A toy company wants a remote control robot frog for children of five and up. The child points a torch-shaped handset at its head. The frog hops forward, croaks and glows red at the eyes, and it stops when the beam goes off. It needs no steering. At rest it crouches like a tree frog, and the child can set its arms and hands, which must stay as set. The buyer wants leaf green with red eyes, feet and wrists and a pale belly.

The handset already exists. It sends a 38 kHz infrared signal and recharges the frog's built-in 2.4 V supply with 6 V through a 2.5 × 0.7 mm barrel plug. Play is indoors, on household floors.

| Need | Target or limit |
|---|---|
| Volume | 100,000 a year |
| Factory cost | at most 5 euros, without handset |
| Size, crouched, to suit the window box | at most 115 long × 115 wide × 75 mm high |
| Mass | at most 60 g |
| Power while hopping | at most 0.5 W |
| Play on one charge | at least 10 min |
| Recharge for 10 min of play | at most 30 min |
| Hop length | at least 30 mm |
| Hop rate | at least 50 a minute |
| Landing | upright in 9 of 10 hops on household floors, polished ones included |
| Control range | 10 m |
| Drop | 0.8 m on to a hard floor, still works |
| Toy safety | EN 71-1 and EN 62115 |

# The design

**What one hop costs**

I size the hop first. Suppose the feet push 17.7 mm down and 8.4 mm back, so the frog leaves at about 65 degrees. At 60 g, a 30 mm flight takes 0.060 × 9.81 × 30 / (2 × 0.77) = 11 mJ, and raising the body through the push takes another 10 mJ. Friction and the moving legs take more, so I plan for 34 mJ.

A crank from the motor straight to the legs would have to deliver at least the first 21 mJ within the push. The frog leaves at 0.62 m/s, so a 20 mm stroke lasts about 20 / 0.31 = 65 ms, and 21 mJ in 65 ms is 0.32 W at the feet. A small motor with its gears passes on about a third of its electric power, so it would draw about 1 W, twice what is allowed. So the motor winds a spring slowly and the spring does the kicking.

**One motor, one cam, both legs**

Two motors could steer, but nobody asks for steering and the cost aim rules out the second one. One hip shaft turns both thighs.

A gear with missing teeth could release the spring, but its small teeth would re-enter mesh under load at every hop. I use a snail cam that pushes a lever on the hip shaft. Its radius grows from 1.9 to 9 mm over 220 degrees, dwells for 30 and then drops. The rise flattens as the spring tightens, which evens out the motor's load. After the step the cam stays below the lever's reach for a while, so the frog lands on open, sprung legs. A stop there would leave it standing, so when the beam goes off the chip must run the motor on until a contact worked by the cam marks the dwell, where the frog crouches. The contact's place in the gearbox and the way of its leads have still to be worked out. Whether the motor then halts before the step has to be tested.

**The spring and its stop**

The spring has 27 coils of 0.5 mm wire, 4.2 mm outside. It pulls 4.8 N with the legs open and 7.4 N folded, over 5.6 mm: 6.1 × 5.6 = 34 mJ. Its hook stands 9 mm from the hip, which gives 7.4 × 9 = 67 mN m folded. Open, the pull passes 6.1 mm from the hip and gives 4.8 × 6.1 = 29 mN m. Carrying a 69 g frog needs 19 and 13 mN m at those positions. The end eyes are the weakest section, with 16 × 7.4 × 3.7 × 1.11 / (π × 0.5³) + 38 = about 1,280 MPa, mostly in bending. Spring steel wire this thin has a strength near 2,200 MPa, so fatigue life needs a test.

A lug on the lever ends the kick on a rubber pad, 6.2 mm from the hip axis. When the frog kicks in the hand, the pad gives by about 6 degrees. I estimate a mean of 355 mN m, or 355 / 6.2 = 57 N, and about twice that at the peak. The block behind the pad therefore runs into the gearbox's outer wall.

**Soles that stay flat**

A foot fixed to the thigh would tilt by the full 40 degrees of hip swing. Instead, thigh, shank and a guide link form a parallelogram with a rod across the body. The hip-to-knee distance is 28.7 mm and the crank is 6.5 mm. The 0.12 mm of play at each end of the link and at the knee lets the foot rock by up to 0.36 / 6.0 = 0.06 rad, about 3 degrees.

The ankle is passive. A shelf on the foot carries the crouching frog, and a heel bar lets the toes drop by 20 degrees in flight.

**What turns, and what it has**

| Axis | Needs | Has |
|---|---|---|
| Cam | about 20 mN m greased, 25 dry (estimates) | 26 rated, 68 at stall |
| Hips | 19 mN m folded, 13 open | 67 and 29 from the spring |
| Shoulders | under 0.5 mN m | about 20 of friction (estimate) |
| Wrists | under 0.3 mN m | about 10 of friction (estimate) |

The motor gives 0.3 mN m at 7,125 rpm. Three spur stages, 9:40, 9:48 and 9:45, make 118.5:1. At 73% efficiency the cam gets 0.3 × 118.5 × 0.73 = 26 mN m at 60 rpm. Two stages would need wheels of about 98 teeth, 29 mm in pitch diameter at module 0.3. With three, the largest wheel is 18 mm.

The lever presses on the cam with 67 / 9.9 = 6.8 N. The cam's 1.5 mm steel axle is held at both ends, so this bends it with 6.8 × 1.15 × 4.25 / 5.4 = 6.2 N mm, or 19 MPa. The tooth force at stall brings that to about 30 MPa. Greased moulded bores are enough at these loads, and ball bearings would only add cost.

The hip shaft is 2.5 mm square steel, so it sets the lever and both thighs at the same angle. Under the spring each leg puts 33 N mm through it, which is 10 MPa. A kick in the hand puts a mean of 355 / 2 = 178 N mm through it, about 55 MPa, and about twice that at the peak.

**Fitting it between the cells**

The motor lies across the body. The gearbox is 16.8 mm thick at the cam, where it sits between two nickel-metal-hydride cells that stand 17.1 mm apart. This puts the cells near the hips. Weight in the nose would tip the frog forward on landing.

The cells give 2.4 V and 80 mAh. One board carries the control chip, the motor transistor, a resettable fuse and the charging parts. EN 62115 limits heating, so the chip cuts off a stalled motor after 0.3 s and a thermostat on one cell opens at 45 °C. The infrared receiver stands behind the tongue, the speaker sits over a grille in the belly, and the lamps form the pupils.

No wire crosses a joint. The leads reach the board by plugs of 2, 3, 4 and 9 ways, so each fits snugly only in its own header.

**Colour without paint**

At 100,000 a year, moulds pay for themselves quickly. Each colour is its own injection moulding, which saves painting. The body, limbs and gearbox are ABS, which takes knocks better than plain polystyrene and can be cemented. Most walls are about 1.1 mm, with draft along the mould's opening. The back shell needs slides for the neck ribs and eye sockets, and the feet need side cores.

The gears alternate between acetal and nylon, so each mesh pairs unlike plastics. The lever and guide links are acetal. Shank, link, thigh cap, arm and sole each serve both sides from one design, while thigh shells, hands and feet are handed. Pins, shaft and rod are headed or cut from steel wire, the spring is coiled, and the pad and soles are die-cut. Motor, cells, switch, socket, O-rings and screws are bought.

**Putting it together**

Axles, pad, motor, lever and spring go into the gearbox case from one side, then the gears and the lid. The gearbox, cells and board drop into the lower shell. The arms lie in open notches, and the back closes over everything with four screws from below.

The legs go on last, folded, with the cam parked on its top. Each link's sleeve meets the guide rod 3 mm before the thigh's socket meets the square shaft, so the two are lined up one after the other. For repair, the four screws free the back and expose the plugs. The cells are soldered in.

**Check against the brief**

| Target | Verdict |
|---|---|
| 100,000 a year | met for the mouldings: at about 30 s a shot, a piece used twice needs 200,000 × 30 / 3,600 = 1,667 hours a year from a one-cavity mould; assembly time has still to be worked out |
| 5 euros | not costed; one motor, plain bores, moulded-in colour and shared limb parts serve it, but the sum must be done before release |
| 115 × 115 × 75 mm | met as boxed, with the arms set forward: about 101 × 101 × 66; raised arms stand higher than 75 |
| 60 g | missed: about 69 g by estimate (body 44, thighs 13, other limbs 12) |
| 0.5 W | missed by estimate at the motor's rated load: 2.4 V × 0.2 A = 0.48 W for the motor and 3.3 V × 0.02 A = 0.07 W for the electronics make 0.55 W, before the step-up's losses. On freshly charged cells the motor alone would draw about 2.7 V × 0.2 A = 0.54 W, so the chip pulses it to hold its mean voltage at 2.4 V: on for 2.4 / 2.7 = 89% of the time, it draws 0.54 × 0.89 = 0.48 W. The greased cam should need only about 20 of the rated 26 mN m, and hardly any after the step, so the mean may be lower; to be tested. If it isn't, the chip must hold a lower mean voltage, and the hop rate must be worked out again |
| 10 min of play | met by calculation: 80 mAh / 0.23 A = 21 min until the cells are empty, electronics included. Ending play at about 2.2 V shortens this, but 10 min take only 38 mAh |
| Recharge in 30 min | not shown: 38 mAh / 0.18 A = 13 min before charging losses, but 0.18 A is 2.25 C for these cells, and 1 C is the usual quick charge, which would take 29 min before losses. We must choose a cell rated for 2.25 C |
| 30 mm hop | to be tested; estimate 35 to 50 mm |
| 50 hops a minute | met by calculation at 2.4 V: 60 at the rated load, which takes 4,375 rpm off the motor. Missed at 2.0 V, with the cells nearly flat: (11,500 × 2.0 / 2.4 − 4,375) / 118.5 = 44. The chip must therefore end play at about 2.2 V, where the rate is still 52; 10 min of play take under half the charge |
| Upright 9 times in 10 | to be tested; a miss is still likely on dusty polished floors |
| 10 m range | to be tested |
| 0.8 m drop | to be tested |
| EN 71-1, EN 62115 | to be tested |
| Crouch at rest | missed: a motor that stops with the beam can leave the frog standing; needs the contact at the cam |

The heel is short, so the frog rocks after landing. Below a floor friction of about 0.3 I expect it to tip on to its nose. The feet therefore have rubber soles, 0.8 mm thick and glued on, which add about 1 g in all. I expect a friction of about 0.6 from them on a clean polished floor, but dust lowers it, so they have to be tested on polished floors. If the frog still tips there, it needs longer toes or a softer rubber. The receiver's lens stands above the lip line, so part of the beam must pass through the green shell. That puts the range at risk. Thinner shells and thighs would save some of the extra 9 g, but at the cost of drop strength. A question for the buyer: may the frog weigh 70 g, soles included, or should we thin the walls as far as the drop test allows, which still leaves it above 60 g? The 69 g is an estimate, so a sample must be weighed before we promise 70 g.

The model below still has no contact at the cam, so its motor simply stops with the beam. That must be put right before release, and the buyer must have answered on the mass.

design.py (build123d, millimetres) builds the pieces and their assembly, and ends with product, the parts list, where each made piece names the folder of its shop programs. Its other words: bodies: what moves as one, the first standing still; joins: how the copies of a body hold; joints: a tree, each at 0 in the pose drawn; holds_by: the pair that keeps a setting, or hand, or load; stops: copies that meet at the end of a range; loops: pins that close a linkage; couples: gears, screws, belts and cables; followers: pushed along until they touch; springs: their two ends; cables: drawn only; order: each copy with the way it comes from, and how far; show: about six seconds of the product at work; yearly: how many are made in a year; spec: the ratings, loads, sizes and flows of such a product; drives: what moves each axis; balances: it walks, flies, swims or balances. Part 1 of 2:

FILE: design.py
"""Hopping robot frog 9984: a motor winds a spring through a snail cam, and the spring kicks both hind legs open."""
import math
from functools import cache

from build123d import *


def polar(centre, radius, angle):
    return (centre[0] + radius * math.cos(math.radians(angle)), centre[1] + radius * math.sin(math.radians(angle)))


# ---- All mouldings
WALL = 1.1
DRAFT = 0.8  # degrees
LINE_WIDTH, LINE_DEPTH = 0.5, 0.25  # engraved panel lines
SCREW_D, SCREW_LENGTH, SCREW_HEAD = 1.7, 6, (3.2, 1.4)  # pan-head tapping screw 1.7 x 6
PILOT_D, PILOT_DEPTH, CLEAR_D, BOSS_D, WELL_D = 1.35, 5.8, 1.9, 3.6, 3.7
SPIGOT, UNDER_HEAD = 0.6, 1.0  # each screw boss stands in a recess of the well that it meets
PIN_D, ROD_D, ROD_LENGTH, SHAFT_LENGTH = 2, 2.5, 58, 55  # leg pins; guide rod and hip shaft
SQUARE, SQUARE_CORNER, THIGH_GRIP = 2.5, 0.4, 0.04  # the square hip shaft clocks the lever and both thighs to each other
GRIP, RUN_PLAY, SEAT_PLAY = 0.02, 0.2, 0.08  # a knurl's hole is smaller; a loose pivot's and that of a trapped pin or glued peg are larger
PIVOT_PLAY, GEAR_PLAY, PILOT_PLAY = 0.12, 0.06, 0.04  # in the legs' linkage, in the gears' bores, and in the seats that set the gears' centres
END_PLAY = 0.15
PIN_CHAMFER = 0.15  # of the diameter

# ---- Body. Its own frame: x from nose to rump, y across, z out of the back; the moulds open along z.
BODY_SLOPE, BODY_HEIGHT = 22, 28
TRUNK = [  # x, half width, height of the seam, height above it, depth below it, fullness above, fullness below
    (-82.2, 0, -4.8, 0, 0, 1.75, 1.9),
    (-80, 6.1, -4.2, 4.3, 5.1, 1.75, 1.9),
    (-74, 13, -2.6, 9.4, 8.2, 1.75, 1.9),
    (-63, 20, 0.5, 14.1, 9.7, 1.85, 1.9),
    (-53, 21.4, 2.9, 13.6, 12.5, 1.9, 1.9),
    (-43, 21.5, 4.5, 13.5, 16.3, 1.9, 1.9),
    (-31, 21.5, 5, 15.8, 20.2, 1.9, 2),
    (-15, 21.5, 3.8, 17.9, 22.4, 1.95, 2.1),
    (0, 21, 1.3, 16.9, 20.2, 2.05, 2.2),
    (13, 18.8, -1.1, 12.7, 14.6, 2.2, 2.25),
    (22, 12.4, -2.8, 6.2, 7.8, 2.3, 2.3),
    (26.3, 0, -3.5, 0, 0, 2.3, 2.3),
]
HOOD = [0, 0.1, 0.15, 0.2, 0.2, 0.5, 1.5, 1.5, 1, 0.8, 0.4, 0]  # how far the head stands above the trunk, row by row
HOOD_SIDE = 0.2
HEAD = [(x, b + HOOD_SIDE * bool(b), seam, up + more, *rest) for (x, b, seam, up, *rest), more in zip(TRUNK, HOOD)]
LINING_RISE = [0, 0, 0, 0.1, 0.1, 0.35, 0, 0, -0.1, -0.12, -0.08, 0]  # keeps the back's wall even under the head and over the rump
LINING = [(x, b, seam, up + more, *rest) for (x, b, seam, up, *rest), more in zip(TRUNK, LINING_RISE)]
COLLAR = [(-32, 0), (-33.3, 9.5), (-36.5, 16.5), (-40.3, 20.2), (-46.5, 23.5)]  # rear edge of the head, from above
NECK_RIBS = [[(-35.6, 23), (-41.9, 11.3), (-48.6, 3)], [(-40.5, 21), (-45.6, 9.6), (-51.3, 2.4)], [(-45.4, 20), (-48.9, 8.4), (-53.8, 1.6)],
             [(-49.8, 19), (-52.6, 7.4), (-57, 1)], [(-52, 19), (-55.2, 7), (-59.6, 1.6)]]  # from the side
RIB_WIDTH = 0.6
CROWN_LINES = [[(-80, 1.6), (-75.5, 3), (-69, 3.6), (-63, 4.6), (-58.5, 5.2)], [(-78, 0.7), (-69, 1.2), (-59.5, 1.5)]]  # from above
NOSTRIL, LIP_TICKS = ((-76.5, 0.3), 0.8), [[(-69.2, 0.4), (-69.2, 1.5)], [(-67.9, 0.8), (-67.9, 1.9)]]
JAW_DISC = ((-62.6, 0.5), 2.3)
UPPER_LIP, LOWER_LIP = [(-80.5, -3.3), (-73, -1.35), (-65.9, 0.7)], [(-76.4, -8.2), (-70.5, -5.1), (-65, -2.1)]  # the lines that edge the mouth, from the side
JAW_BROW = (3.3, 15, 172)  # the upper one runs on round the disc: radius, from and to
JAW_LINE_DEPTH = 0.15  # the lower jaw's lines are so shallow that they strip from the cavity
BACK_PLATES = [[(-35, 11), (-13.4, 8.2), (-7.8, 0)], [(-34, 7), (-16, 4.1), (-13.2, 0)]]  # from above, straight lines
BACK_LINES = [[(-11, 4.8), (-3.2, 8.6), (3.4, 11.5), (11.1, 14.9), (15.8, 17.2)]]  # from above
FLANK_SEAM, FLANK_SEAM_WIDTH = [(-20.4, 19.3), (-14, 18.6), (-6.8, 17.1), (-2, 15.3), (3.3, 11.5)], 0.36  # from above
FLANK_LINES = [[(-23.5, 20.3), (-22.6, 17), (-20.5, 12), (-18.8, 3)], [(-35.3, 15.6), (-36.1, 10), (-36.8, 4)]]  # from the side
MOUTH_CORNER, MOUTH_ANGLE = (-65.2, -1.1), 28.5
THROAT, THROAT_RADII = (-48.5, 0, -4), (8.4, 17, 8.9)
THROAT_LINE = [(-53.5, 10.8), (-50, 12.4), (-45.5, 11)]  # from below
JAW_LINE = [(-61.4, -1.6), (-61, -5), (-60.6, -8)]
PANEL = [(-41.5, -22), (-39.3, -1.2), (-3, -1.2), (-0.8, -22)]  # outline of the belly panel from the side
PANEL_CORNER, PANEL_LINES = 4, [[(-29.6, 0), (-30.3, -7), (-32.6, -17)], [(-21, 0), (-22, -8), (-24.2, -20)], [(-12.4, 0), (-13.4, -8), (-15.6, -21)]]
PANEL_TABS, LIP_TABS = (-33, -20), (-38, -26, -15)
BODY_SCREWS, BODY_PILOT_DEPTH = [(-58, 15.5), (19, 6.5)], 7.3  # each on both sides
EYE, EYE_R, EYE_SEAT = Vector(-64.1, -15.2, 8.6), 5.9, 1.8  # the left eye
EYE_GAZE, EYE_RIM, EYE_MOUND = Vector(-0.47, -0.88, 0), Vector(-0.52, -0.8, 0.3), Vector(-0.3, -0.66, 0.69)
EYE_BORE, EYE_BORE_D, EYE_BORE_Y = (-64.6, 8.6), 6.3, 11.4
EYE_SPIGOT_D, PUPIL_D, LAMP_AT = 5.7, 3.15, 0.2  # the pupil takes a T-1 (3 mm) lamp
TONGUE = [(0, 0, 0, 0, 0, 2, 2), (2, 5.4, 0, 1.9, 0.7, 2.2, 2), (7, 11.4, 0, 2.3, 0.8, 3, 2.4), (14, 16.3, 0, 1.8, 0.8, 3, 2.6), (22, 13.6, 0, 1.5, 0.8, 2.6, 2.4), (28, 0, 0, 0, 0, 2, 2)]
TONGUE_REACH, TONGUE_WALL, TONGUE_PEG = 13.8, -64.4, (-68.5, 5)  # wall and pegs
TONGUE_ROOM, TONGUE_ROOM_TOP = [(3, 4), (7, 8.8), (13.4, 12)], 0.55
TONGUE_SEAT, SENSOR_HEIGHT, LENS_R = -5, 2.8, 2  # the receiver sees through the mouth and the thin shell

# ---- Electric parts in the body frame
CELL_AT, CELL_D, CELL_LENGTH, CELL_TAG = (-4, 13.8, -1), 10.5, 15, 6.2  # a 1/3 AAA cell on each side of the gearbox: their weight there lands the frog upright
CELL_STOP = CELL_LENGTH / 2 + 0.8
CUTOUT_AT, CUTOUT_SIZE, CUTOUT_PITCH = (*CELL_AT[:2], CELL_AT[2] + CELL_D / 2), (13.5, 5.4, 2.4), 3.6  # TB02 thermostat on the right cell
BOARD_X, BOARD_Z, BOARD_SIZE = -53, 3.6, (22, 18, 0.8)
SPEAKER_AT, SPEAKER_D, SPEAKER_HEIGHT, GRILLE = (7.8, -13), 15, 3.4, (2.6, 6, 1.2)
SWITCH_AT, SWITCH_SIZE, SWITCH_TRAVEL, KNOB = (-36.6, -3, -10.5), (3.7, 8.6, 3.5), 2, 1.5  # SS-12D00
SOCKET_AT, SOCKET_SIZE, SOCKET_NOSE = (-36.8, 6.2, -10.3), (4.6, 5, 6), (4.2, 1.7)  # DC jack for a 2.5 x 0.7 barrel plug; its nose fills the round hole in the belly
LEDGES = [(SOCKET_AT, SOCKET_SIZE), (SWITCH_AT, SWITCH_SIZE)]  # each stands on a shoulder of the belly panel, under a ledge of the gearbox

# ---- Drive, in the body's side view (x, z)
HIP, HIP_SWING, OVERRUN = (6.5, 0.1), 40, 6  # a kick in free air sinks so many degrees into the pad
STAGES = [(0.3, 9, 40), (0.3, 9, 48), (0.4, 9, 45)]  # module, pinion, wheel: 118.5 to 1
SHIFT, BACKLASH = 0.35, 0.2  # in modules; the backlash comes off the wheels
CENTRES = [m * (a + b) / 2 for m, a, b in STAGES]
CAM_DISTANCE, CAM_WAY, TRAIN_WAYS = 13, 185, (200, 120, 200)  # the way from each wheel to its pinion
CAM = polar(HIP, CAM_DISTANCE, CAM_WAY)
SECOND = polar(CAM, CENTRES[2], TRAIN_WAYS[2])
FIRST = polar(SECOND, CENTRES[1], TRAIN_WAYS[1])
MOTOR = polar(FIRST, CENTRES[0], TRAIN_WAYS[0])
CAM_BASE, CAM_TOP, CAM_RISE, CAM_DWELL, CAM_LEFT = 1.9, 9, 220, 30, 12  # CAM_LEFT: degrees still to go before the step
CAM_EASE = 1.7  # the rise flattens as the spring tightens; the rest of the turn lies below the lever's reach, so the frog lands on open, sprung legs
CAM_GATE = 2.4  # a rib at the cam gear's hub takes the gate at this radius, clear of the lid's thrust boss
WHEEL_GATE, GATE_WELL = 2.6, (1.8, 0.5)  # the other two wheels take theirs at this radius, in a well so wide and deep
PINION_POCKET = (3, 0.5)  # the lid stands back from the gate on the pinion's end
NOSE_ARM, NOSE_R = 10, 1
NOSE_ANGLE = CAM_WAY - math.degrees(math.acos((CAM_DISTANCE**2 + NOSE_ARM**2 - (CAM_TOP + NOSE_R) ** 2) / (2 * CAM_DISTANCE * NOSE_ARM)))
NOSE = polar(HIP, NOSE_ARM, NOSE_ANGLE)
ELBOW = 118  # the way in which the nose's arm leaves the hub, to pass round the cam
HOOK, ANCHOR, HOOK_D, HOOK_Z = polar(HIP, 9, 92), (-28.3, 9.6), 2.4, (-5.2, -4.5, -3.2)  # the spring's eye lies between the hook's arm and its nib
NIB = (polar(HOOK, 1, 40), 0.8)
EYE_STOP, EYE_STOP_SIZE = polar(ANCHOR, 2.2, 180), (1.5, 1.2)  # a finger of the lid keeps the other eye as low, so the coils stay under the cam
HUB_D, JOURNAL_D, LEVER_SEAT = 5.8, 5, 6  # the shaft is tight over the seat's length; the bore is drafted from there to both ends
LUG_ARM, LUG_ANGLE, LUG_HALF, PAD = 6.2, 168, 1.8, (4.5, 4, 2)  # the lever's lug ends the kick on a pad of 80 Shore A rubber
SPRING_D, SPRING_WIRE, SPRING_COILS, SPRING_FREE, SPRING_Z = 4.2, 0.5, 27, 21, -4.8  # its lengths lie inside the eyes; it pulls 7.4 N folded and 4.8 N open: 34 mJ a kick
AXLE, CAM_AXLE = (1.1, 10.5, 7.9), (1.5, 13, 7.3)  # diameter, length, height of the upper end
AXLES = [(FIRST, AXLE), (SECOND, AXLE), (CAM, CAM_AXLE)]
BOX_BACK, BOX_FLOOR, BOX_RIM, BOX_FRONT = -8.4, -7.3, 7.2, 8.4
LEVER_Z, CAM_Z, SECOND_Z, FIRST_Z, PINION_Z = (BOX_FLOOR + 0.35, -2.4, -0.2), (-2.2, 0.3, 2.7), (0.85, 3.25, 4.65), (3.1, 5.15, 6.55), (4.9, 6.9)
PINION_HUB = (3, 3.6)  # diameter, and height of its lower end
COLLAR_HEIGHT, SECOND_FOOT = 0.2, 0.15  # thrust collars; the second gear stands on one that reaches down past the cam wheel
CAN_D, CAN_FLATS, CAN_LENGTH, CAN_FACE, CAN_BOSS, MOTOR_SHAFT_D = 12, 10, 15, 2.6, (4, 0.7), 1  # N20 motor
BOX_SCREWS = [(-33.2, 7.4), (-25.5, -8.6), (11.6, 3.4)]
GUIDE, GUIDE_BOSS = polar(HIP, 6.5, -40), 2  # the rod that the knee links turn on; it lies between the ends of their blind sleeves

BODY = Pos(0, 0, BODY_HEIGHT) * Rot(0, BODY_SLOPE, 0)
SIDE = Plane.XZ.location
DRIVE = BODY * SIDE


def upright(point):
    """A point of the body's side view, as the standing frog has it."""
    spot = (DRIVE * Pos(*point)).position
    return (spot.X, spot.Z)


# ---- Legs, in the standing frog's side view (x, z); heights run outward from the middle of the left thigh
LEG_Y = 30.7
THIGH = [(-37.3, 0, 20.6, 0, 0, 2, 2), (-32, 5.6, 20.6, 8.4, 7.9, 2, 2), (-24, 8.1, 20.6, 12.3, 10.2, 2, 2), (-10, 9.9, 20.6, 14, 11, 2, 2),
         (4, 9.5, 20.6, 12.1, 10, 2, 2), (15, 6.7, 20.6, 8.3, 7.4, 2, 2), (20, 3.7, 20.6, 4.9, 4.1, 2, 2), (22.4, 0, 20.6, 0, 0, 2, 2)]
KNEE_DISC, HIP_DISC, STRIPES = ((-25.6, 20.2), 6.3), ((12.7, 20.6), 5.3), (19.1, 21.2)
FAN = [[(-12.6, 21.2), (-12.6, 26.5)], [(-6, 21.2), (-5.6, 24.5), (-4.6, 28.5)], [(-2.6, 21.2), (0.2, 26.3), (1.7, 31.8)],
       [(-1.2, 21.2), (4.3, 26.4), (10.5, 32.5)], [(1, 21.2), (8.6, 24.6), (14.3, 26.7), (19, 28.4)]]
CAP_EDGE = [(-13, 25.5), (-4, 27.7), (1, 30.3), (4, 33), (6, 37)]
CAP_LEAVES, CAP_SEAM = 49, 0.4  # the cap's edge leaves the knee disc at that angle; the groove that runs along it
CAP_LINE = [(-9.1, 0), (-9.85, 4.1), (-11.85, 6.5), (-15.5, 7.65), (-19.6, 7.75), (-23.5, 7.2)]  # its upper wall, from above
CAP_LINE_FLOOR = [(-24, 25.7), (-19.5, 26.4), (-15.2, 28.1), (-10.3, 31.9), (-7.6, 36)]  # its lower wall, from the side
CAP_TAB = (-10, 23.4)
THIGH_SCREWS = [(-29.1, 20.1), (14.3, 20.8)]
KNEE, KNEE_PIN_LENGTH = (-22.5, 23), 10
LEG_HIP, LEG_GUIDE = upright(HIP), upright(GUIDE)
CRANK = tuple(k + g - h for k, g, h in zip(KNEE, LEG_GUIDE, LEG_HIP))  # hip, guide rod, crank and knee form a parallelogram
LINK_LENGTH, LINK_Z, LINK_EYE, LINK_WIDTH, CRANK_D = math.dist(CRANK, LEG_GUIDE), (-3.75, -1.75), 2.8, 2.6, 3.3
SLEEVE_D, SLEEVE_Z, SLEEVE_FLOOR = 4.4, (-10.4, -0.6), ROD_LENGTH / 2 - LEG_Y + END_PLAY  # the link's sleeve stands out through the thigh's slot, which keeps it in line for the guide rod
THIGH_HUB, THIGH_SPIGOT, THIGH_SOCKET = (6.4, -9.8), (5.5, -11.7), (-8.9, SHAFT_LENGTH / 2 - LEG_Y)  # the spigot runs in the body's wall; the shaft bottoms in the socket
SHANK_HALF, BLOCK_HALF, BLOCK_TOP, BLOCK_R = 1.6, 6.4, 13.1, 2.9
BLOCK_CORING = (2.3, 4.15)  # radii about the ankle
SHANK_ROUNDS = [(KNEE, 2.4), (CRANK, 2.3), ((-3.6, 10.6), 1.9)]
SHANK_SLOT = (5.5, 13.5, -4)  # bottom, top and rear end of the slot that the shank swings out through
ANKLE, ANKLE_SWING = (0, 7.9), 20
EAR, EAR_R, EAR_Y = (0, 8.3), 4.6, (6.7, 8.6)
TOE_TIPS, TOE_ROOTS, HEEL_X = [(-29.2, -18.1), (-33, -14), (-35.3, -8.9), (-36.2, -3.7), (-35.8, 1.4)], [-6.4, -3.2, 0, 3.2, 6.3], -4.8
TOE = [(-0.06, 1.85, 7.6), (0.06, 1.9, 6.4), (0.16, 2, 5.7), (0.36, 2.25, 5.7), (0.56, 2.6, 6.1), (0.68, 2.85, 6.9), (0.77, 3.05, 7.2), (0.87, 3.15, 6), (0.95, 2.75, 3.8), (1, 1.3, 1.3)]  # share of its length, half width, height
SOLE_ROOM = 3.7
SOLE = 0.8  # thickness of the rubber sole that is glued under each foot
TOE_ROOM, TOE_ROOM_REACH = [(0.2, 0.9, 4.6), (0.42, 1.15, 4.6), (0.65, 1.5, 5), (0.8, 1.7, 5.8), (0.9, 1.8, 6), (1, 1.7, 4.9)], 0.86  # rows as for a toe, and its share of the toe

# ---- Arms
SHOULDER, SHOULDER_Y, BALL_R, BALL_FLAT, BALL_MOUTH = (-47.5, 2), 24.2, 4.1, 2.45, 3.5
BALL_SEAM = 2  # degrees to each side
PEG_D, PEG_SEAT_Y, FLANGE_D = 3.4, 17.6, 6.4
SHOULDER_RING, WRIST_RING, SQUEEZE = (3.5, 1.5), (2, 1), 0.2  # O-rings, bore and cord, that hold arm and hand where they are set
ARM_ANGLE, ARM_LENGTH, ARM_D, ARM_PEG_D = 39, 12.5, 4.2, 3  # 39 degrees ahead of plumb
ARM_SPLAY = 2.4  # the wrist stands so far out that the hand clears the body all round
KNUCKLE_R, KNUCKLE_HALF, WAIST_D, LOOP_HALF, LOOP_R = 3.1, 4.7, 2, 1.6, 2.1
KNUCKLE_BRIDGE, KNUCKLE_FLAT, KNUCKLE_SEAM = 2.5, 3.5, (0.3, 0.12)  # the red band across the wrist; the seam over its ends
CHEEK_Y, WAIST_END = LOOP_HALF + WRIST_RING[1] * (1 - SQUEEZE), 3.7  # the waist's end is glued in the cap
HAND_ANGLE, PALM, TENON = 10, -1.7, (2.8, 3.5, 1.4)  # each half of the hand's tenon: length, width, height
TENON_ROOM = 0.6  # the socket's floor stands back from the gates on the tenon's end
PALM_LEVEL = -KNUCKLE_FLAT - TENON[0]  # the palm lies level across the socket's end, and twists from there
FINGER_TIPS, FINGER_ROOTS = [(-19.2, -5.4, -0.4), (-20.2, -2.6, 0.2), (-20.3, 0.25, 0.8), (-19.8, 3.05, 1.4)], [-3.4, -1.15, 1.15, 3.35]
FINGER = [(-0.05, 1.3, 3.8), (0.27, 1.42, 3.45), (0.58, 1.55, 3.4), (0.76, 1.62, 4.1), (0.91, 1.62, 3.4), (1, 0.9, 1.6)]


# ---------------------------------------------------------------- shapes that several pieces use
def smooth(knots, values):
    """The natural cubic spline through values, as a function."""
    steps, bend = [b - a for a, b in zip(knots, knots[1:])], [0.0] * len(knots)
    for _ in range(40):
        for i in range(1, len(knots) - 1):
            kink = (values[i + 1] - values[i]) / steps[i] - (values[i] - values[i - 1]) / steps[i - 1]
            bend[i] = (6 * kink - steps[i - 1] * bend[i - 1] - steps[i] * bend[i + 1]) / (2 * (steps[i - 1] + steps[i]))

    def at(t):
        i = max(0, sum(k <= t for k in knots[:-1]) - 1)
        b = (t - knots[i]) / steps[i]
        a = 1 - b
        return a * values[i] + b * values[i + 1] + ((a**3 - a) * bend[i] + (b**3 - b) * bend[i + 1]) * steps[i] ** 2 / 6

    return at


def lines_of(rows):
    """The rows' columns as smooth curves over an angle that runs from 0 at one tip to pi at the other, and that angle for an x."""
    def angle(x):
        return math.acos(max(-1, min(1, 1 - 2 * (x - rows[0][0]) / (rows[-1][0] - rows[0][0]))))

    return angle, [smooth([angle(r[0]) for r in rows], [r[k] for r in rows]) for k in range(1, 7)]


def pod(rows, inset=0.0, at=Plane.XY, sections=23, points=24, join=-90):
    """A smooth body with round ends, lofted along x through rows like TRUNK; inset gives the smaller one that lies so far under its skin."""
    angle, (width, mid, above, below, full_above, full_below) = lines_of(rows)
    centre, half, wires = (rows[0][0] + rows[-1][0]) / 2, (rows[-1][0] - rows[0][0]) / 2 - inset, []
    for i in range(sections):
        t = 0.07 + (math.pi - 0.14) * i / (sections - 1)
        x, less = centre - half * math.cos(t), inset * math.sin(t)

        def spot(a):
            top = (1 + math.tanh(3 * math.sin(a)) / math.tanh(3)) / 2
            high, n = top * above(t) + (1 - top) * below(t) - less, top * full_above(t) + (1 - top) * full_below(t)
            r = (abs(math.cos(a)) ** n + abs(math.sin(a)) ** n) ** (-1 / n)
            return Vector(x, (width(t) - less) * r * math.cos(a), mid(angle(x)) + high * r * math.sin(a))

        first, step = math.radians(join), math.tau / points
        way = (spot(first + 0.01) - spot(first - 0.01)) * (step / 0.02)
        ring = [spot(first + k * step) for k in range(points)]
        wires.append(at * Wire([Edge.make_spline([*ring, ring[0]], [way, way], parameters=list(range(points + 1)), scale=False)]))
    return Solid.make_loft(wires)


def seam(x):
    angle, curves = lines_of(TRUNK)
    return curves[1](angle(x))


def outline(*parts):
    """A flat face. Each part is a corner (x, y), a list of three points for an arc, or a longer list for a spline; straight lines join them."""
    runs, edges = [[Vector(p) for p in part] if isinstance(part, list) else [Vector(part)] for part in parts], []
    for run, after in zip(runs, runs[1:] + runs[:1]):
        if len(run) > 1:
            edges.append(Edge.make_three_point_arc(*run) if len(run) == 3 else Edge.make_spline(run))
        if (run[-1] - after[0]).length > 1e-6:
            edges.append(Edge.make_line(run[-1], after[0]))
    face = Face(Wire(edges))
    return face if face.normal_at().Z > 0 else -face


def arc(centre, radius, start, end):
    return [polar(centre, radius, a) for a in (start, (start + end) / 2, end)]


def tangent(first, second):
    """The way from each circle's centre to where an anticlockwise belt leaves the first and meets the second."""
    (a, r), (b, s) = first, second
    return math.degrees(math.atan2(b[1] - a[1], b[0] - a[0]) - math.acos((r - s) / math.dist(a, b)))


def belt(*circles):
    """The face inside a belt that runs anticlockwise round circles (centre, radius)."""
    ways = [tangent(*pair) for pair in zip(circles, circles[1:] + circles[:1])]
    return outline(*(arc(c, r, ways[i - 1], ways[i - 1] + (ways[i] - ways[i - 1]) % 360) for i, (c, r) in enumerate(circles)))


def across(face, y0=-40, y1=40):
    """A side view, drawn through the body from y0 to y1."""
    return Solid.extrude(Pos(0, y0, 0) * SIDE * face, (0, y1 - y0, 0))


def upward(face, z0, z1):
    return Solid.extrude(Pos(0, 0, z0) * face, (0, 0, z1 - z0))


def post(at, d, tip, root, draft=DRAFT):
    """A round boss or core pin along z that is d across at its tip and grows toward its root."""
    place, length = Plane((at[0], at[1], tip), z_dir=(0, 0, root - tip)), abs(root - tip)
    return Solid.make_cone(d / 2, d / 2 + length * math.tan(math.radians(draft)), length, place) if draft else Solid.make_cylinder(d / 2, length, place)


def rib(at, size, tip, root, draft=DRAFT):
    """The same with a rectangular tip."""
    grow = 2 * abs(root - tip) * math.tan(math.radians(draft))
    return Solid.make_loft([Wire.make_rect(size[0] + g, size[1] + g, Plane((at[0], at[1], z))) for z, g in ((tip, 0), (root, grow))], ruled=True)


def lead_in(at, d, mouth, way, size=0.3):
    """The chamfer at the mouth of a hole that runs on along way (+1 or -1) in z."""
    return post(at, d - 0.1, mouth + way * (size + 0.05), mouth - way * 0.05, 45)


def stroke(points, width=LINE_WIDTH):
    """The face that a graver sweeps along a smooth line."""
    path = Edge.make_spline([Vector(p) for p in points])
    shares = [k / 6 for k in range(7)] if len(points) > 2 else [0, 1]
    left, right = ([tuple(path @ s + (path % s).cross(Vector(0, 0, side * width / 2))) for s in shares] for side in (1, -1))
    return outline(left, right[::-1]) if len(points) > 2 else outline(*left, *right[::-1])


def ring(centre, radius):
    return Face(*(lambda a, b: (a, [b]))(*(Wire.make_circle(radius + s * LINE_WIDTH / 2, Plane(centre)) for s in (1, -1))))


def pattern(faces):
    return faces[0].fuse(*faces[1:]).faces()


def both_sides(points):
    return [(x, side * y) for x, y in points for side in (-1, 1)]


def flipped(points):
    return [(x, -y) for x, y in points]


def ridge(root, tip, rows, floor, crown, sink):
    """A toe or finger from root to tip: drafted sides under a round top. It reaches sink below the floor."""
    way = Vector(tip) - Vector(root)
    level = Vector(way.X, way.Y)
    width, height = (smooth([r[0] for r in rows], [r[k] for r in rows]) for k in (1, 2))
    wires = []
    for i in range(15):
        share = rows[0][0] + (1 - rows[0][0]) * math.sin(math.pi / 2 * 0.85 * i / 14) / math.sin(math.pi / 2 * 0.85)
        w, h = width(share), height(share)
        eaves = h - min(crown * w, 0.6 * h)
        top = w - 0.04 * eaves
        place = Plane(Vector(root) + way * share + Vector(0, 0, floor), x_dir=Vector(0, 0, 1).cross(level), z_dir=level)
        wires.append(place * outline((w + 0.04 * sink, -sink), [(top, eaves), (0, h), (-top, eaves)], (-w - 0.04 * sink, -sink)).outer_wire())
    return Solid.make_loft(wires)


def teeth(module, count, shift, turn=0):
    """An involute spur gear's face, with a tooth pointing at turn."""
    pitch, alpha = module * count / 2, math.radians(20)
    base, root, tip = pitch * math.cos(alpha), pitch + (shift - 1.25) * module, pitch + (shift + (0.85 if shift > 0 else 1)) * module

    def half(r):
        press = math.acos(min(1, base / r))
        return math.degrees((math.pi / 2 + 2 * shift * math.tan(alpha) - BACKLASH * (shift < 0)) / count + math.tan(alpha) - alpha - math.tan(press) + press)

    start, parts = max(base, root), []
    flank = (start, (start + tip) / 2, tip)
    for k in range(count):
        a = turn + 360 * k / count
        parts += [polar((0, 0), root, a - half(root)), [polar((0, 0), r, a - half(r)) for r in flank], [polar((0, 0), r, a + half(r)) for r in flank[::-1]], polar((0, 0), root, a + half(root))]
    return outline(*parts)


def pinion_face(stage):
    return teeth(*STAGES[stage][:2], SHIFT, TRAIN_WAYS[stage] + 180)


def wheel_face(stage):
    module, _, count = STAGES[stage]
    return teeth(module, count, -SHIFT, TRAIN_WAYS[stage] + 180 / count)


def mirrored(shape, plane):
    with BuildPart() as piece:
        add(shape)
        mirror(about=plane, mode=Mode.REPLACE)
    return piece.part


# ---------------------------------------------------------------- body
@cache
def trunk(inset=0.0):
    return pod(TRUNK, inset)


def under_seam(lift=0.0, mouth=False):
    """All that lies below the seam; with mouth, below the lower lip instead of the upper."""
    front, rear = (MOUTH_CORNER[0] if mouth else TRUNK[0][0]), TRUNK[-1][0]
    line = [(x, seam(x) + lift) for x in (TRUNK[0][0] - 1 + (rear - TRUNK[0][0] + 2) * k / 14 for k in range(15))]
    room = outline((-100, line[0][1]), line, (45, line[-1][1]), (45, -45), (-100, -45))
    if mouth:
        corner = (front - lift, MOUTH_CORNER[1] + lift)
        room = (room - outline(corner, (front - lift + 0.5, 9), (-110, 9), polar(corner, 50, 180 + MOUTH_ANGLE))).face()
    return across(room, -45, 45)


def panel_opening(shrink=0.0):
    (x0, z0), (x1, top), (x2, _), (x3, _) = PANEL
    face = outline((x0 + shrink - 2.5, z0 - 24), (x1 + shrink, top - shrink), (x2 - shrink, top - shrink), (x3 - shrink + 2.5, z0 - 24))
    return across(face.fillet_2d(PANEL_CORNER - shrink, face.vertices().group_by(Axis.Y)[-1]), -46, 46)


def eye_frame(side):
    """z along the gaze, x toward the high side of the rim; side is -1 on the left."""
    flip = lambda v: Vector(v.X, -side * v.Y, v.Z)
    gaze, rim = flip(EYE_GAZE).normalized(), flip(EYE_RIM).normalized()
    return Plane(flip(EYE), x_dir=rim - gaze * rim.dot(gaze), z_dir=gaze)


def beyond_eye_seat(lift=0.0):
    return Rot(0, EYE_GAZE.get_angle(EYE_RIM), 0) * post((0, 0), 50, EYE_SEAT + lift, 30, 0)


def eye_bore(side, out=20.5):
    return SIDE * post(EYE_BORE, EYE_BORE_D, -side * EYE_BORE_Y, -side * out)


def eye_mound(side):
    with BuildPart() as mound:
        with BuildSketch(Plane.XZ):
            add(outline((0, -5.4), (6.5, -5.4), [(8.5, -3.7), (6.7, -1.3), polar((0, 0), EYE_R, 14)], arc((0, 0), EYE_R, 14, 90)))
        revolve(axis=Axis.Z)
    place = Plane(eye_frame(side).origin, z_dir=Vector(EYE_MOUND.X, -side * EYE_MOUND.Y, EYE_MOUND.Z), x_dir=Vector(0, EYE_MOUND.Z, side * EYE_MOUND.Y))
    return (place * mound.part).cut(eye_frame(side) * beyond_eye_seat())


def throat(inset=0.0):
    a, b, c = (r - inset for r in THROAT_RADII)
    return pod([(THROAT[0] - a * math.cos(t), b * math.sin(t), THROAT[2], 0.6 * c * math.sin(t), c * math.sin(t), 2, 2.2) for t in (k * math.pi / 6 for k in range(7))], sections=11, points=16, join=90)


def along_y(at, d, y0, y1):
    return Solid.make_cylinder(d / 2, y1 - y0, Plane((at[0], y0, at[1]), z_dir=(0, 1, 0)))


def cradle(at, d, top, y0=-40, y1=40):
    """A round-bottomed notch across the body, open toward top."""
    way, r = math.copysign(1, top - at[1]), d / 2
    flare = r + 0.03 * abs(top - at[1])
    return across(outline([(at[0] - r, at[1]), (at[0], at[1] - way * r), (at[0] + r, at[1])], (at[0] + flare, top), (at[0] - flare, top)), y0, y1)


def board_guides(tip, root, floor):
    """Two slotted posts that take the board's edges."""
    half, thick = BOARD_SIZE[0] / 2, BOARD_SIZE[2]
    slot = rib((BOARD_X, 0), (thick + 0.15, 2 * half + 0.2), floor, tip + math.copysign(1, tip - root), 0.6)
    return [rib((BOARD_X, side * (half + 0.2)), (thick + 2.2, 2), tip, root).cut(slot) for side in (-1, 1)]


def cell_ribs(along, tip, root):
    """Saddles and end stops for both cells, at those distances from a cell's middle."""
    x, y, z = CELL_AT
    seats = [Solid.make_cylinder(CELL_D / 2 + 0.05, CELL_LENGTH, Plane((x - CELL_LENGTH / 2, side * y, z), z_dir=(1, 0, 0))) for side in (-1, 1)]
    return [rib((x + at, side * (y + 2.2)), (1, 9), z + tip, root).cut(*seats) for at in along for side in (-1, 1)]


def engraving(floor, *cutters):
    """What the cutters take out of the skin, down to the smaller body floor."""
    return [groove for cutter in cutters for groove in cutter.cut(floor).solids()]


@cache
def make_back_shell():
    with BuildPart() as head:
        add(pod(HEAD))
        with BuildSketch(Plane.XY.offset(-12)):
            add(outline([*flipped(COLLAR)[:0:-1], *COLLAR], (-95, COLLAR[-1][1]), (-95, -COLLAR[-1][1])))
        extrude(amount=40, mode=Mode.INTERSECT)
        add(under_seam(-1), mode=Mode.SUBTRACT)
        floor = pod(HEAD, LINE_DEPTH)
        add(engraving(floor, *(across(stroke(line, RIB_WIDTH)) for line in NECK_RIBS)), mode=Mode.SUBTRACT)
        add(engraving(floor, across(ring(*JAW_DISC)), across(ring(*NOSTRIL)), *(across(stroke(line)) for line in LIP_TICKS),
                      *(upward(stroke(way), -2, 20) for line in CROWN_LINES for way in (line, flipped(line)))), mode=Mode.SUBTRACT)
        brow = outline(*(arc(JAW_DISC[0], JAW_BROW[0] + way * LINE_WIDTH / 2, *JAW_BROW[1:][::way]) for way in (1, -1)))
        add(engraving(floor, *(across(face) for face in pattern([stroke(UPPER_LIP), brow]))), mode=Mode.SUBTRACT)
    with BuildPart() as back:
        add(trunk())
        add(rib((-5, 0), (86, 60), -12, 30, 0), mode=Mode.INTERSECT)
        add(under_seam(-0.5), mode=Mode.SUBTRACT)
        plates = [stroke(pair) for line in BACK_PLATES for way in (line, flipped(line)) for pair in zip(way, way[1:])]
        seams = [stroke(way) for line in BACK_LINES for way in (line, flipped(line))] + [stroke(way, FLANK_SEAM_WIDTH) for way in (FLANK_SEAM, flipped(FLANK_SEAM))]
        add(engraving(trunk(LINE_DEPTH), *(upward(face, -3, 26) for face in pattern(plates + seams))), mode=Mode.SUBTRACT)
        add(engraving(trunk(LINE_DEPTH + 0.03), *(across(stroke(line)) for line in FLANK_LINES)), mode=Mode.SUBTRACT)
    with BuildPart() as room:  # the hollow, less all that stands in it
        add(pod(LINING, WALL))
        add([post(at, BOSS_D, seam(at[0]) - 2, 20) for at in both_sides(BODY_SCREWS)], mode=Mode.SUBTRACT)
        left, right = cell_ribs([0], 3.6, 20)
        right -= rib(CUTOUT_AT, (4, CUTOUT_SIZE[1] + 0.1), CUTOUT_AT[2] + CUTOUT_SIZE[2] + 0.05, 0)  # keeps the thermostat on its cell
        add([left, right] + board_guides(BOARD_Z + 4.5, 20, BOARD_Z + BOARD_SIZE[1] / 2 + 0.05), mode=Mode.SUBTRACT)
        add([rib((SHOULDER[0], side * (PEG_SEAT_Y + 2.4)), (1, 4.2), 0, 14) for side in (-1, 1)], mode=Mode.SUBTRACT)  # keep the arms' pegs down
        add(rib((SECOND[0], 0), (0.9, 6), box_top(SECOND[0]) + 0.05, 24, 0.6), mode=Mode.SUBTRACT)  # holds the gearbox down
    with BuildPart() as shell:
        add(head.part)
        add(back.part)
        add([eye_mound(side) for side in (-1, 1)])
        add(room.part, mode=Mode.SUBTRACT)
        add(under_seam(), mode=Mode.SUBTRACT)
        add([post(at, BOSS_D - 0.1, seam(at[0]) - 2 * SPIGOT, seam(at[0]) + 1) for at in both_sides(BODY_SCREWS)])
        add([post(at, PILOT_D - 0.1, seam(at[0]) - 2 * SPIGOT + BODY_PILOT_DEPTH, seam(at[0]) - 2, 0.6) for at in both_sides(BODY_SCREWS)], mode=Mode.SUBTRACT)
        add([eye_bore(-1), eye_bore(1), cradle(HIP, THIGH_SPIGOT[0] + RUN_PLAY, -3)], mode=Mode.SUBTRACT)
    return shell.part


def body_wells(grow=0.0):
    """The recesses that the body's screws sit in."""
    return [post(at, WELL_D + 2 * grow, seam(at[0]) - 2 * SPIGOT - UNDER_HEAD + grow, -20) for at in both_sides(BODY_SCREWS)]


def shoulder_land(side):
    """The flat that a shoulder ball is drawn against."""
    top = seam(SHOULDER[0]) - 0.7
    return across(outline(arc(SHOULDER, 2.9, 180, 360), (SHOULDER[0] + 2.9, top), (SHOULDER[0] - 2.9, top)), *sorted((side * 20, side * (SHOULDER_Y - BALL_FLAT))))


@cache
def make_lower_shell():
    centre, seat = (SPEAKER_AT[0], 0), SPEAKER_AT[1]
    with BuildPart() as room:
        add(trunk(WALL))
        add(throat(WALL))
        add(post(centre, SPEAKER_D + 2.1, seat + 1.6, -22).cut(post(centre, SPEAKER_D + 0.1, seat, 0), post(centre, SPEAKER_D - 1.8, -23, 0)), mode=Mode.SUBTRACT)
        add([post(at, WELL_D + 1.9, seam(at[0]) - SPIGOT, -20) for at in both_sides(BODY_SCREWS)], mode=Mode.SUBTRACT)
        add(cell_ribs([5, CELL_STOP], -2, -20) + board_guides(BOARD_Z - 2.6, -14, BOARD_Z - BOARD_SIZE[1] / 2), mode=Mode.SUBTRACT)
        add([rib((SHOULDER[0], side * (PEG_SEAT_Y + 2)), (8, 4), 5, -10, 0.6).cut(rib((SHOULDER[0], side * (PEG_SEAT_Y + 3.1)), (5.9, 4), -9, 6, 0.6)) for side in (-1, 1)], mode=Mode.SUBTRACT)
        add([post(at, 4, TONGUE_SEAT, -14) for at in both_sides([TONGUE_PEG])], mode=Mode.SUBTRACT)
        add([rib((at, side * (lip_y(at) - 0.1)), (1, 3.4), 8, -8) for at in LIP_TABS for side in (-1, 1)], mode=Mode.SUBTRACT)
    with BuildPart() as shell:
        add(trunk())
        add(under_seam(mouth=True), mode=Mode.INTERSECT)
        add(engraving(trunk(JAW_LINE_DEPTH), *(across(face) for face in pattern([ring(*JAW_DISC), stroke(JAW_LINE), stroke(LOWER_LIP)]))), mode=Mode.SUBTRACT)
        add(throat().cut(*engraving(throat(LINE_DEPTH), *(upward(stroke(way), -14, -5) for way in (THROAT_LINE, flipped(THROAT_LINE))))))
        add([shoulder_land(side) for side in (-1, 1)])
        add(room.part, mode=Mode.SUBTRACT)
        add(panel_opening(), mode=Mode.SUBTRACT)
        add([rib((at, side * (lip_y(at) - 0.8)), (0.95, 1.6), seam(at) + 1.4, seam(at) - 1) for at in LIP_TABS for side in (-1, 1)])  # locate the back shell
        add(body_wells() + [post(at, BOSS_D + 0.1, seam(at[0]) - 2 * SPIGOT, 6) for at in both_sides(BODY_SCREWS)], mode=Mode.SUBTRACT)
        add([post(at, CLEAR_D, -8, 6, 0) for at in both_sides(BODY_SCREWS)] + [post(at, 2 + SEAT_PLAY, TONGUE_SEAT - 2.9, 0, 0) for at in both_sides([TONGUE_PEG])], mode=Mode.SUBTRACT)
        add([cradle(HIP, THIGH_SPIGOT[0] + RUN_PLAY, 5), cradle(GUIDE, ROD_D + SEAT_PLAY, 5), cradle(SHOULDER, PEG_D + RUN_PLAY, 9)], mode=Mode.SUBTRACT)
        add([post(at, GRILLE[2], -20, seat, 0) for at in [centre, *(polar(centre, GRILLE[0], 30 + 360 * k / GRILLE[1]) for k in range(GRILLE[1]))]], mode=Mode.SUBTRACT)
    return shell.part


def lip_y(x):
    """How far out the locating tabs stand: just inside the back shell's wall."""
    angle, curves = lines_of(TRUNK)
    return curves[0](angle(x + 0.5)) - WALL - 0.25


@cache
def make_belly_panel():
    with BuildPart() as room:
        add(trunk(WALL))
        nest = rib((SECOND[0], 0), (3, BOX_FRONT - BOX_BACK + 0.3), SECOND[1] - BOX_CIRCLES[-2][1] - 0.05, 0)
        add(rib((SECOND[0], 0), (1, 23), -9, -22).cut(nest), mode=Mode.SUBTRACT)  # carries the gearbox
        x, y, z = SWITCH_AT
        add(rib((x, y - 0.5), (SWITCH_SIZE[0] + 0.4, SWITCH_SIZE[1] + 1.1), z + 2, -18).cut(rib((x, y), (6, SWITCH_SIZE[1] + 0.1), z, 0)), mode=Mode.SUBTRACT)
        add(rib(SOCKET_AT, (SOCKET_SIZE[0] + 2.3, SOCKET_SIZE[1] + 2.3), SOCKET_AT[2] + 2.5, -18), mode=Mode.SUBTRACT)
        add(cell_ribs([-4, -CELL_STOP], -2, -22), mode=Mode.SUBTRACT)
    with BuildPart() as panel:
        add(trunk())
        add(panel_opening(), mode=Mode.INTERSECT)
        add(engraving(trunk(LINE_DEPTH), *(across(stroke(line)) for line in PANEL_LINES)), mode=Mode.SUBTRACT)
        add(room.part, mode=Mode.SUBTRACT)
        add([rib((at, side * 18.6), (4, 1), PANEL[1][1] + 2, -12) & trunk(WALL / 2) for at in PANEL_TABS for side in (-1, 1)])  # tabs behind the lower shell's rails
        add(rib(SOCKET_AT, (SOCKET_SIZE[0] + RUN_PLAY, SOCKET_SIZE[1] + RUN_PLAY), SOCKET_AT[2], -5), mode=Mode.SUBTRACT)
        add([rib(SWITCH_AT, (KNOB + 0.6, KNOB + SWITCH_TRAVEL + 0.6), -5, -20, 0), post(SOCKET_AT, SOCKET_NOSE[0] + RUN_PLAY, -16, -9, 0)], mode=Mode.SUBTRACT)
    return panel.part


def make_eye():
    with BuildPart() as eye:
        Sphere(EYE_R, rotation=(0, 0, 180))
        add(beyond_eye_seat(), mode=Mode.INTERSECT)
        add(post((0, 0), EYE_SPIGOT_D, LAMP_AT, 4, 0))
        add([post((0, 0), PUPIL_D, 0, EYE_R, 0), post((0, 0), 4, 0, LAMP_AT + 1, 0), post((0, 0), PUPIL_D - 0.2, EYE_R - 0.9, EYE_R, 30)], mode=Mode.SUBTRACT)
    return eye.part


LIP = Plane((Pos(MOUTH_CORNER[0], 0, MOUTH_CORNER[1]) * Rot(0, -MOUTH_ANGLE, 0) * Pos(-TONGUE_REACH, 0, 0.5)))


def tongue_room(grow=0.0):
    """The coring in its underside."""
    edge = both_sides([(x + way * grow, y + grow) for (x, y), way in zip(TONGUE_ROOM, (-1, 0, 1))])
    ceiling = LIP * Pos(0, 0, TONGUE_ROOM_TOP + grow) * outline(*edge[::2], *edge[::-2])
    return Solid.extrude(ceiling, (0, 0, -3))


def make_tongue():
    with BuildPart() as tongue:
        add(pod(TONGUE, at=LIP, sections=13))
        add(rib((TONGUE_WALL - 15, 0), (30, 50), -15, 10, 0), mode=Mode.INTERSECT)
        add(tongue_room().cut(*(post(at, 3.2, TONGUE_SEAT, 1) for at in both_sides([TONGUE_PEG]))), mode=Mode.SUBTRACT)
        add(rib((TONGUE_WALL, 0), (WALL, 20), SENSOR_HEIGHT + 1.5, -2.2))  # hides the inside and carries the receiver
        add(Pos(TONGUE_WALL, 0, 0) * Rot(0, 0, 90) * cradle((0, SENSOR_HEIGHT), 2 * LENS_R + RUN_PLAY, 8, -1.8, 1.8), mode=Mode.SUBTRACT)
        for at in both_sides([TONGUE_PEG]):
            add([post(at, 3.2, TONGUE_SEAT, -2.3), post(at, 2, TONGUE_SEAT - 2.5, -4, 0)])
    return tongue.part


# ---------------------------------------------------------------- drive
BOX_CIRCLES = [(GUIDE, 3.3), (BOX_SCREWS[2], 2.3), (HOOK, 3.4), (ANCHOR, 3.8), (BOX_SCREWS[0], 2.6), (MOTOR, 7.2), (BOX_SCREWS[1], 2.3), (SECOND, 9.2), (CAM, 10.9)]
PAD_PLACE = Pos(*polar(HIP, LUG_ARM, LUG_ANGLE + HIP_SWING)) * Rot(0, 0, LUG_ANGLE + HIP_SWING) * Pos(0, LUG_HALF, BOX_FLOOR)


def box_top(x):
    """The height of the gearbox's upper wall, at the side of a post that stands at x."""
    return (belt(*BOX_CIRCLES) & Face.make_rect(1, 60, Plane((x, 0)))).bounding_box().max.Y


def can_face(grow=0.0):
    r, flat = CAN_D / 2 + grow, CAN_FLATS / 2 + grow
    a = math.degrees(math.asin(flat / r))
    return outline(*(arc((0, 0), r, way - a, way + a) for way in (90, 270)))


MOTOR_PLACE = Pos(*MOTOR, CAN_FACE) * Rot(0, 0, TRAIN_WAYS[0])


def ledge(at, size):
    """A fin on the gearbox's front that stands behind the socket or the switch and takes the push on it."""
    x, y, z = at
    root = (belt(*BOX_CIRCLES) & Face.make_rect(90, 0.1, Plane((0, z + size[2])))).bounding_box().min.X + 0.6
    return rib(((x + 0.9 + root) / 2, z + size[2] + 0.65), (root - x - 0.9, 1), -min(y + size[1] / 2, -BOX_BACK - 0.2), BOX_RIM, 0.6)


def make_gearbox_case():
    can_end = CAN_FACE - CAN_LENGTH
    seats = [z - END_PLAY for z in (FIRST_Z[0], SECOND_FOOT, CAM_Z[0])]
    with BuildPart() as case:
        extrude(Pos(0, 0, BOX_RIM) * belt(*BOX_CIRCLES), BOX_BACK - BOX_RIM, taper=0.6)
        add([ledge(*part) for part in LEDGES])
        extrude(Pos(0, 0, BOX_RIM) * belt(*((c, r - 1) for c, r in BOX_CIRCLES)), BOX_FLOOR - BOX_RIM, taper=0.6, mode=Mode.SUBTRACT)
        extrude(MOTOR_PLACE * Pos(0, 0, BOX_FLOOR - CAN_FACE - 0.2) * can_face(1), can_end - BOX_FLOOR - 0.9, taper=DRAFT)  # the motor's cup
        add([post(at, d + 1.9, z, BOX_FLOOR) for (at, (d, _, _)), z in zip(AXLES, seats)])
        add(post(GUIDE, 5.2, BOX_FLOOR + GUIDE_BOSS, BOX_FLOOR))
        add(post(ANCHOR, HOOK_D, BOX_RIM - 0.1, BOX_FLOOR, 0.6))  # reaches the lid, so the spring's eye can't leave it
        add([post(at, BOSS_D, BOX_RIM, BOX_FLOOR, 0.6) for at in BOX_SCREWS] + [post(at, BOSS_D - 0.6, BOX_RIM + 0.4, BOX_RIM, 0) for at in BOX_SCREWS])
        abutment = PAD_PLACE * rib((-0.5, PAD[2] + 2.4), (PAD[0] + 1, 7), PAD[1], 0)  # runs into the outer wall, which takes the kick
        add(abutment & upward(belt(*((c, r - 0.6) for c, r in BOX_CIRCLES)), BOX_FLOOR, 0))
        add(PAD_PLACE * rib((0.5, PAD[2] / 2 - 0.5), (PAD[0] + 1, PAD[2] + 1), 0, PAD[1] + 1), mode=Mode.SUBTRACT)
        extrude(MOTOR_PLACE * Pos(0, 0, -CAN_LENGTH) * can_face(0.05), BOX_FLOOR - can_end + 0.1, taper=-0.6, mode=Mode.SUBTRACT)
        add(MOTOR_PLACE * rib((0, 0), (4.6, 9.6), -CAN_LENGTH - 2, -CAN_LENGTH + 1, 0), mode=Mode.SUBTRACT)  # for the motor's tags
        add([post(at, d - GRIP / 2, top - length, BOX_RIM, 0) for at, (d, length, top) in AXLES], mode=Mode.SUBTRACT)
        add([post(at, PILOT_D - 0.05, BOX_RIM + 0.4 - PILOT_DEPTH, BOX_FRONT, 0.6) for at in BOX_SCREWS], mode=Mode.SUBTRACT)
        add([post(HIP, JOURNAL_D + PIVOT_PLAY, BOX_BACK, BOX_FLOOR, 0), post(GUIDE, ROD_D + SEAT_PLAY, BOX_BACK, 0, 0)], mode=Mode.SUBTRACT)
        add([lead_in(HIP, JOURNAL_D + PIVOT_PLAY, BOX_FLOOR, -1, 0.15), lead_in(GUIDE, ROD_D + SEAT_PLAY, BOX_FLOOR + GUIDE_BOSS, -1)], mode=Mode.SUBTRACT)
        add([lead_in(at, d, z, -1, 0.15) for (at, (d, _, _)), z in zip(AXLES, seats)], mode=Mode.SUBTRACT)
    return case.part

def make_gearbox_lid():
    bosses = [(at, d + 2.1, d + PILOT_PLAY, z[2] + COLLAR_HEIGHT + END_PLAY, top + 0.1) for (at, (d, _, top)), z in zip(AXLES, (FIRST_Z, SECOND_Z, CAM_Z))]
    module, _, count = STAGES[0]
    with BuildPart() as collar:  # bears on the motor's face and takes its front boss; it is open toward the first gear only
        add(post(MOTOR, CAN_BOSS[0] + 2.4, CAN_FACE, BOX_RIM))
        add([post(MOTOR, CAN_BOSS[0] + PILOT_PLAY, CAN_FACE, CAN_FACE + 1, 0), post(MOTOR, CAN_BOSS[0] - 0.1, BOX_RIM, CAN_FACE + 1)], mode=Mode.SUBTRACT)
        add([lead_in(MOTOR, CAN_BOSS[0] + PILOT_PLAY, CAN_FACE, 1, 0.15), post(FIRST, module * (count + 3), BOX_RIM, CAN_FACE - 1)], mode=Mode.SUBTRACT)
    with BuildPart() as lid:
        extrude(Pos(0, 0, BOX_RIM) * belt(*BOX_CIRCLES), BOX_FRONT - BOX_RIM, taper=1)
        add([post(at, d, z, BOX_RIM) for at, d, _, z, _ in bosses])
        add(collar.part)
        add(rib(EYE_STOP, EYE_STOP_SIZE, HOOK_Z[1], BOX_RIM, 0.6))
        add([post(at, 2.8, BOX_FRONT + 0.5, BOX_FRONT, 20) for at in (FIRST, SECOND)])  # close the axles' seats
        add(post(MOTOR, PINION_POCKET[0] + 1.6, BOX_FRONT + PINION_POCKET[1], BOX_FRONT, 20))  # keeps the wall even over the pocket
        add(post(MOTOR, PINION_POCKET[0], BOX_RIM + PINION_POCKET[1], BOX_RIM, 10), mode=Mode.SUBTRACT)
        holes = [(at, bore, z, end) for at, _, bore, z, end in bosses] + [(HIP, JOURNAL_D + PIVOT_PLAY, BOX_RIM, BOX_FRONT), (GUIDE, ROD_D + SEAT_PLAY, BOX_RIM, BOX_FRONT)]
        add([post(*hole, 0) for hole in holes], mode=Mode.SUBTRACT)
        add([lead_in(at, bore, z, 1, 0.15) for at, bore, z, _ in holes], mode=Mode.SUBTRACT)
        add([post(at, d, BOX_RIM, z, 0) for at in BOX_SCREWS for d, z in ((CLEAR_D, BOX_FRONT), (BOSS_D - 0.5, BOX_RIM + 0.4))], mode=Mode.SUBTRACT)
    return lid.part


def make_motor_pinion():
    with BuildPart() as gear:
        extrude(Pos(0, 0, PINION_Z[0]) * pinion_face(0), PINION_Z[1] - PINION_Z[0])
        add(post((0, 0), *PINION_HUB, PINION_Z[0], 0))
        add(post((0, 0), MOTOR_SHAFT_D - GRIP, PINION_HUB[1], PINION_Z[1], 0), mode=Mode.SUBTRACT)
    return gear.part


def gate_well(face, grow=0.0):
    """Sinks the gate under a wheel's face, beside its thrust collar."""
    return post((WHEEL_GATE, 0), GATE_WELL[0] + 2 * grow, face - GATE_WELL[1] - grow, face, 10)


def compound_gear(stage, heights, foot=None):
    """The wheel of one stage on the pinion of the next."""
    low, web, top = heights
    with BuildPart() as gear:
        extrude(Pos(0, 0, web) * wheel_face(stage), top - web)
        extrude(Pos(0, 0, low) * pinion_face(stage + 1), web - low)
        add(post((0, 0), 3, top + COLLAR_HEIGHT, top, 0))
        if foot:
            add(post((0, 0), 2.7, foot, low, 0))
        add([post((0, 0), AXLE[0] + GEAR_PLAY, low - 1, top + 1, 0), gate_well(top)], mode=Mode.SUBTRACT)
    return gear.part


def make_first_gear():
    return compound_gear(0, FIRST_Z)


def make_second_gear():
    return compound_gear(1, SECOND_Z, SECOND_FOOT)


def make_cam_gear():
    low, web, top = CAM_Z
    step, rim = math.degrees(math.atan2(NOSE[1] - CAM[1], NOSE[0] - CAM[0])) - CAM_LEFT, 1.6
    ramp = step + CAM_DWELL
    snail, inside = ([polar((0, 0), CAM_TOP - less - (CAM_TOP - CAM_BASE) * (k / 20) ** CAM_EASE, ramp + CAM_RISE * k / 20) for k in range(21)] for less in (0, rim))
    with BuildPart() as gear:
        extrude(Pos(0, 0, web) * wheel_face(2), top - web)
        add(post((0, 0), 14.4, web + WALL, top + 1), mode=Mode.SUBTRACT)
        add([post((0, 0), 3.5, top + COLLAR_HEIGHT, web), rib((CAM_GATE - 0.4, 0), (1.8, 1), top + COLLAR_HEIGHT, web)])
        extrude(Pos(0, 0, low) * outline(arc((0, 0), CAM_TOP, step, ramp), snail, arc((0, 0), CAM_BASE, ramp + CAM_RISE, step + 365)), web - low)
        coring = outline(arc((0, 0), CAM_TOP - rim, step + 15, ramp), inside[:15], arc((0, 0), CAM_BASE + 0.1, ramp + CAM_RISE * 14 / 20, step + 55))
        extrude(Pos(0, 0, low) * coring, web - low - 0.1, mode=Mode.SUBTRACT)
        add(post((0, 0), CAM_AXLE[0] + GEAR_PLAY, low, top + 1, 0), mode=Mode.SUBTRACT)
    return gear.part


def nose_arm(grow=0.0):
    """The lever's upper arm, in the plane of the cam."""
    root, elbow = (polar(HIP, 4.8, ELBOW), 1.65 + grow), (polar(HIP, 6.6, ELBOW), 1.7 + grow)
    return (belt(root, elbow) + belt(elbow, (NOSE, NOSE_R + grow))).face()


def lever_coring(grow=0.0):
    return post(polar(HIP, 4.4, ELBOW - 5), 1.4 + 2 * grow, LEVER_Z[1] + grow, LEVER_Z[0] - 1)


def make_hip_lever():
    low, under, top = LEVER_Z
    hook_arm, eye, tip = HOOK_Z
    foot, head = BOX_FLOOR + END_PLAY, BOX_RIM - END_PLAY
    with BuildPart() as lever:
        add([post(HIP, HUB_D, head, foot, 0.6), post(HIP, JOURNAL_D, BOX_BACK, BOX_FRONT, 0)])
        extrude(Pos(0, 0, low) * belt((HIP, 2.2), (polar(HIP, 4.8, ELBOW), 1.8)), top - low, taper=0.6)
        extrude(Pos(0, 0, under) * nose_arm(), top - under)
        add(Pos(HIP) * Rot(0, 0, LUG_ANGLE) * rib((LUG_ARM - 1, 0), (PAD[0] + 2, 2 * LUG_HALF - 0.08), BOX_FLOOR + PAD[1], low, 0.6))
        extrude(Pos(0, 0, low) * belt((polar(HIP, 1.2, 10), 1.7), (HOOK, HOOK_D / 2)), hook_arm - low)  # the hook stands upright, in plain reach before the gears go in
        add([post(HOOK, HOOK_D, tip, hook_arm, 0), post(NIB[0], 2 * NIB[1], tip, eye, 0)])
        runs = ((-LEVER_SEAT / 2, LEVER_SEAT / 2, 0), (-LEVER_SEAT / 2, BOX_BACK, 0.6), (LEVER_SEAT / 2, BOX_FRONT, 0.6))
        add([rib(HIP, (SQUARE - GRIP,) * 2, *run) for run in runs], mode=Mode.SUBTRACT)  # its sharp corners let the shaft's knurled ones pass
        add(lever_coring(), mode=Mode.SUBTRACT)
        add(rib(HIP, (SQUARE - 0.1,) * 2, BOX_FRONT - 0.6, BOX_FRONT + 0.05, 25), mode=Mode.SUBTRACT)
    return lever.part


def make_stop_pad():
    with BuildPart() as pad:
        Box(PAD[0], PAD[2], PAD[1], align=(Align.CENTER, Align.MIN, Align.MIN))
    return pad.part


SPRING_WAY = math.degrees(math.atan2(HOOK[1] - ANCHOR[1], HOOK[0] - ANCHOR[0]))
SPRING_ENDS = polar(ANCHOR, -HOOK_D / 2, SPRING_WAY), polar(HOOK, HOOK_D / 2, SPRING_WAY)  # each eye bears on the far side of its peg
SPRING_LENGTH = math.dist(*SPRING_ENDS)


def make_spring():
    """The room that its coils and hooks take, from eye to eye"""
    with BuildPart() as spring:
        with BuildSketch():
            Circle(SPRING_D / 2)
            Circle(SPRING_D / 2 - SPRING_WIRE, mode=Mode.SUBTRACT)
        extrude(amount=SPRING_LENGTH)
    return spring.part


def steel_pin(d, length):
    with BuildPart() as pin:
        Cylinder(d / 2, length, align=(Align.CENTER, Align.CENTER, Align.MIN))
        chamfer(pin.edges().filter_by(GeomType.CIRCLE), PIN_CHAMFER * d)
    return pin.part


ANKLE_PIN_LENGTH, ANKLE_HEAD = 2 * EAR_Y[1], (2.5, 0.7)


def square_face(grip=0.0):
    face = Face.make_rect(SQUARE - grip, SQUARE - grip)
    return face.fillet_2d(SQUARE_CORNER, face.vertices())


def make_hip_shaft():
    with BuildPart() as shaft:
        extrude(square_face(), SHAFT_LENGTH)
        add(steel_pin(SQUARE * math.sqrt(2), SHAFT_LENGTH), mode=Mode.INTERSECT)  # points both ends
    return shaft.part


def make_guide_rod():
    return steel_pin(ROD_D, ROD_LENGTH)


def make_axle():
    return steel_pin(*AXLE[:2])


def make_cam_axle():
    return steel_pin(*CAM_AXLE[:2])


def make_knee_pin():
    return steel_pin(PIN_D, KNEE_PIN_LENGTH)


def make_ankle_pin():
    r, end, (d, h) = PIN_D / 2, -ANKLE_PIN_LENGTH, ANKLE_HEAD
    with BuildPart() as pin:
        with BuildSketch(Plane.XZ):
            add(outline((0, end), (r - 0.3, end), (r, end + 0.3), (r, 0), (d / 2, 0), [(d / 2, 0.25), (0.55 * d / 2, 0.82 * h), (0, h)]))
        revolve(axis=Axis.Z)
    return pin.part


# ---------------------------------------------------------------- legs
@cache
def thigh(inset=0.0):
    return pod(THIGH, inset, at=Plane((0, 0, 0), x_dir=(1, 0, 0), z_dir=(0, 1, 0)), sections=17, join=-50)
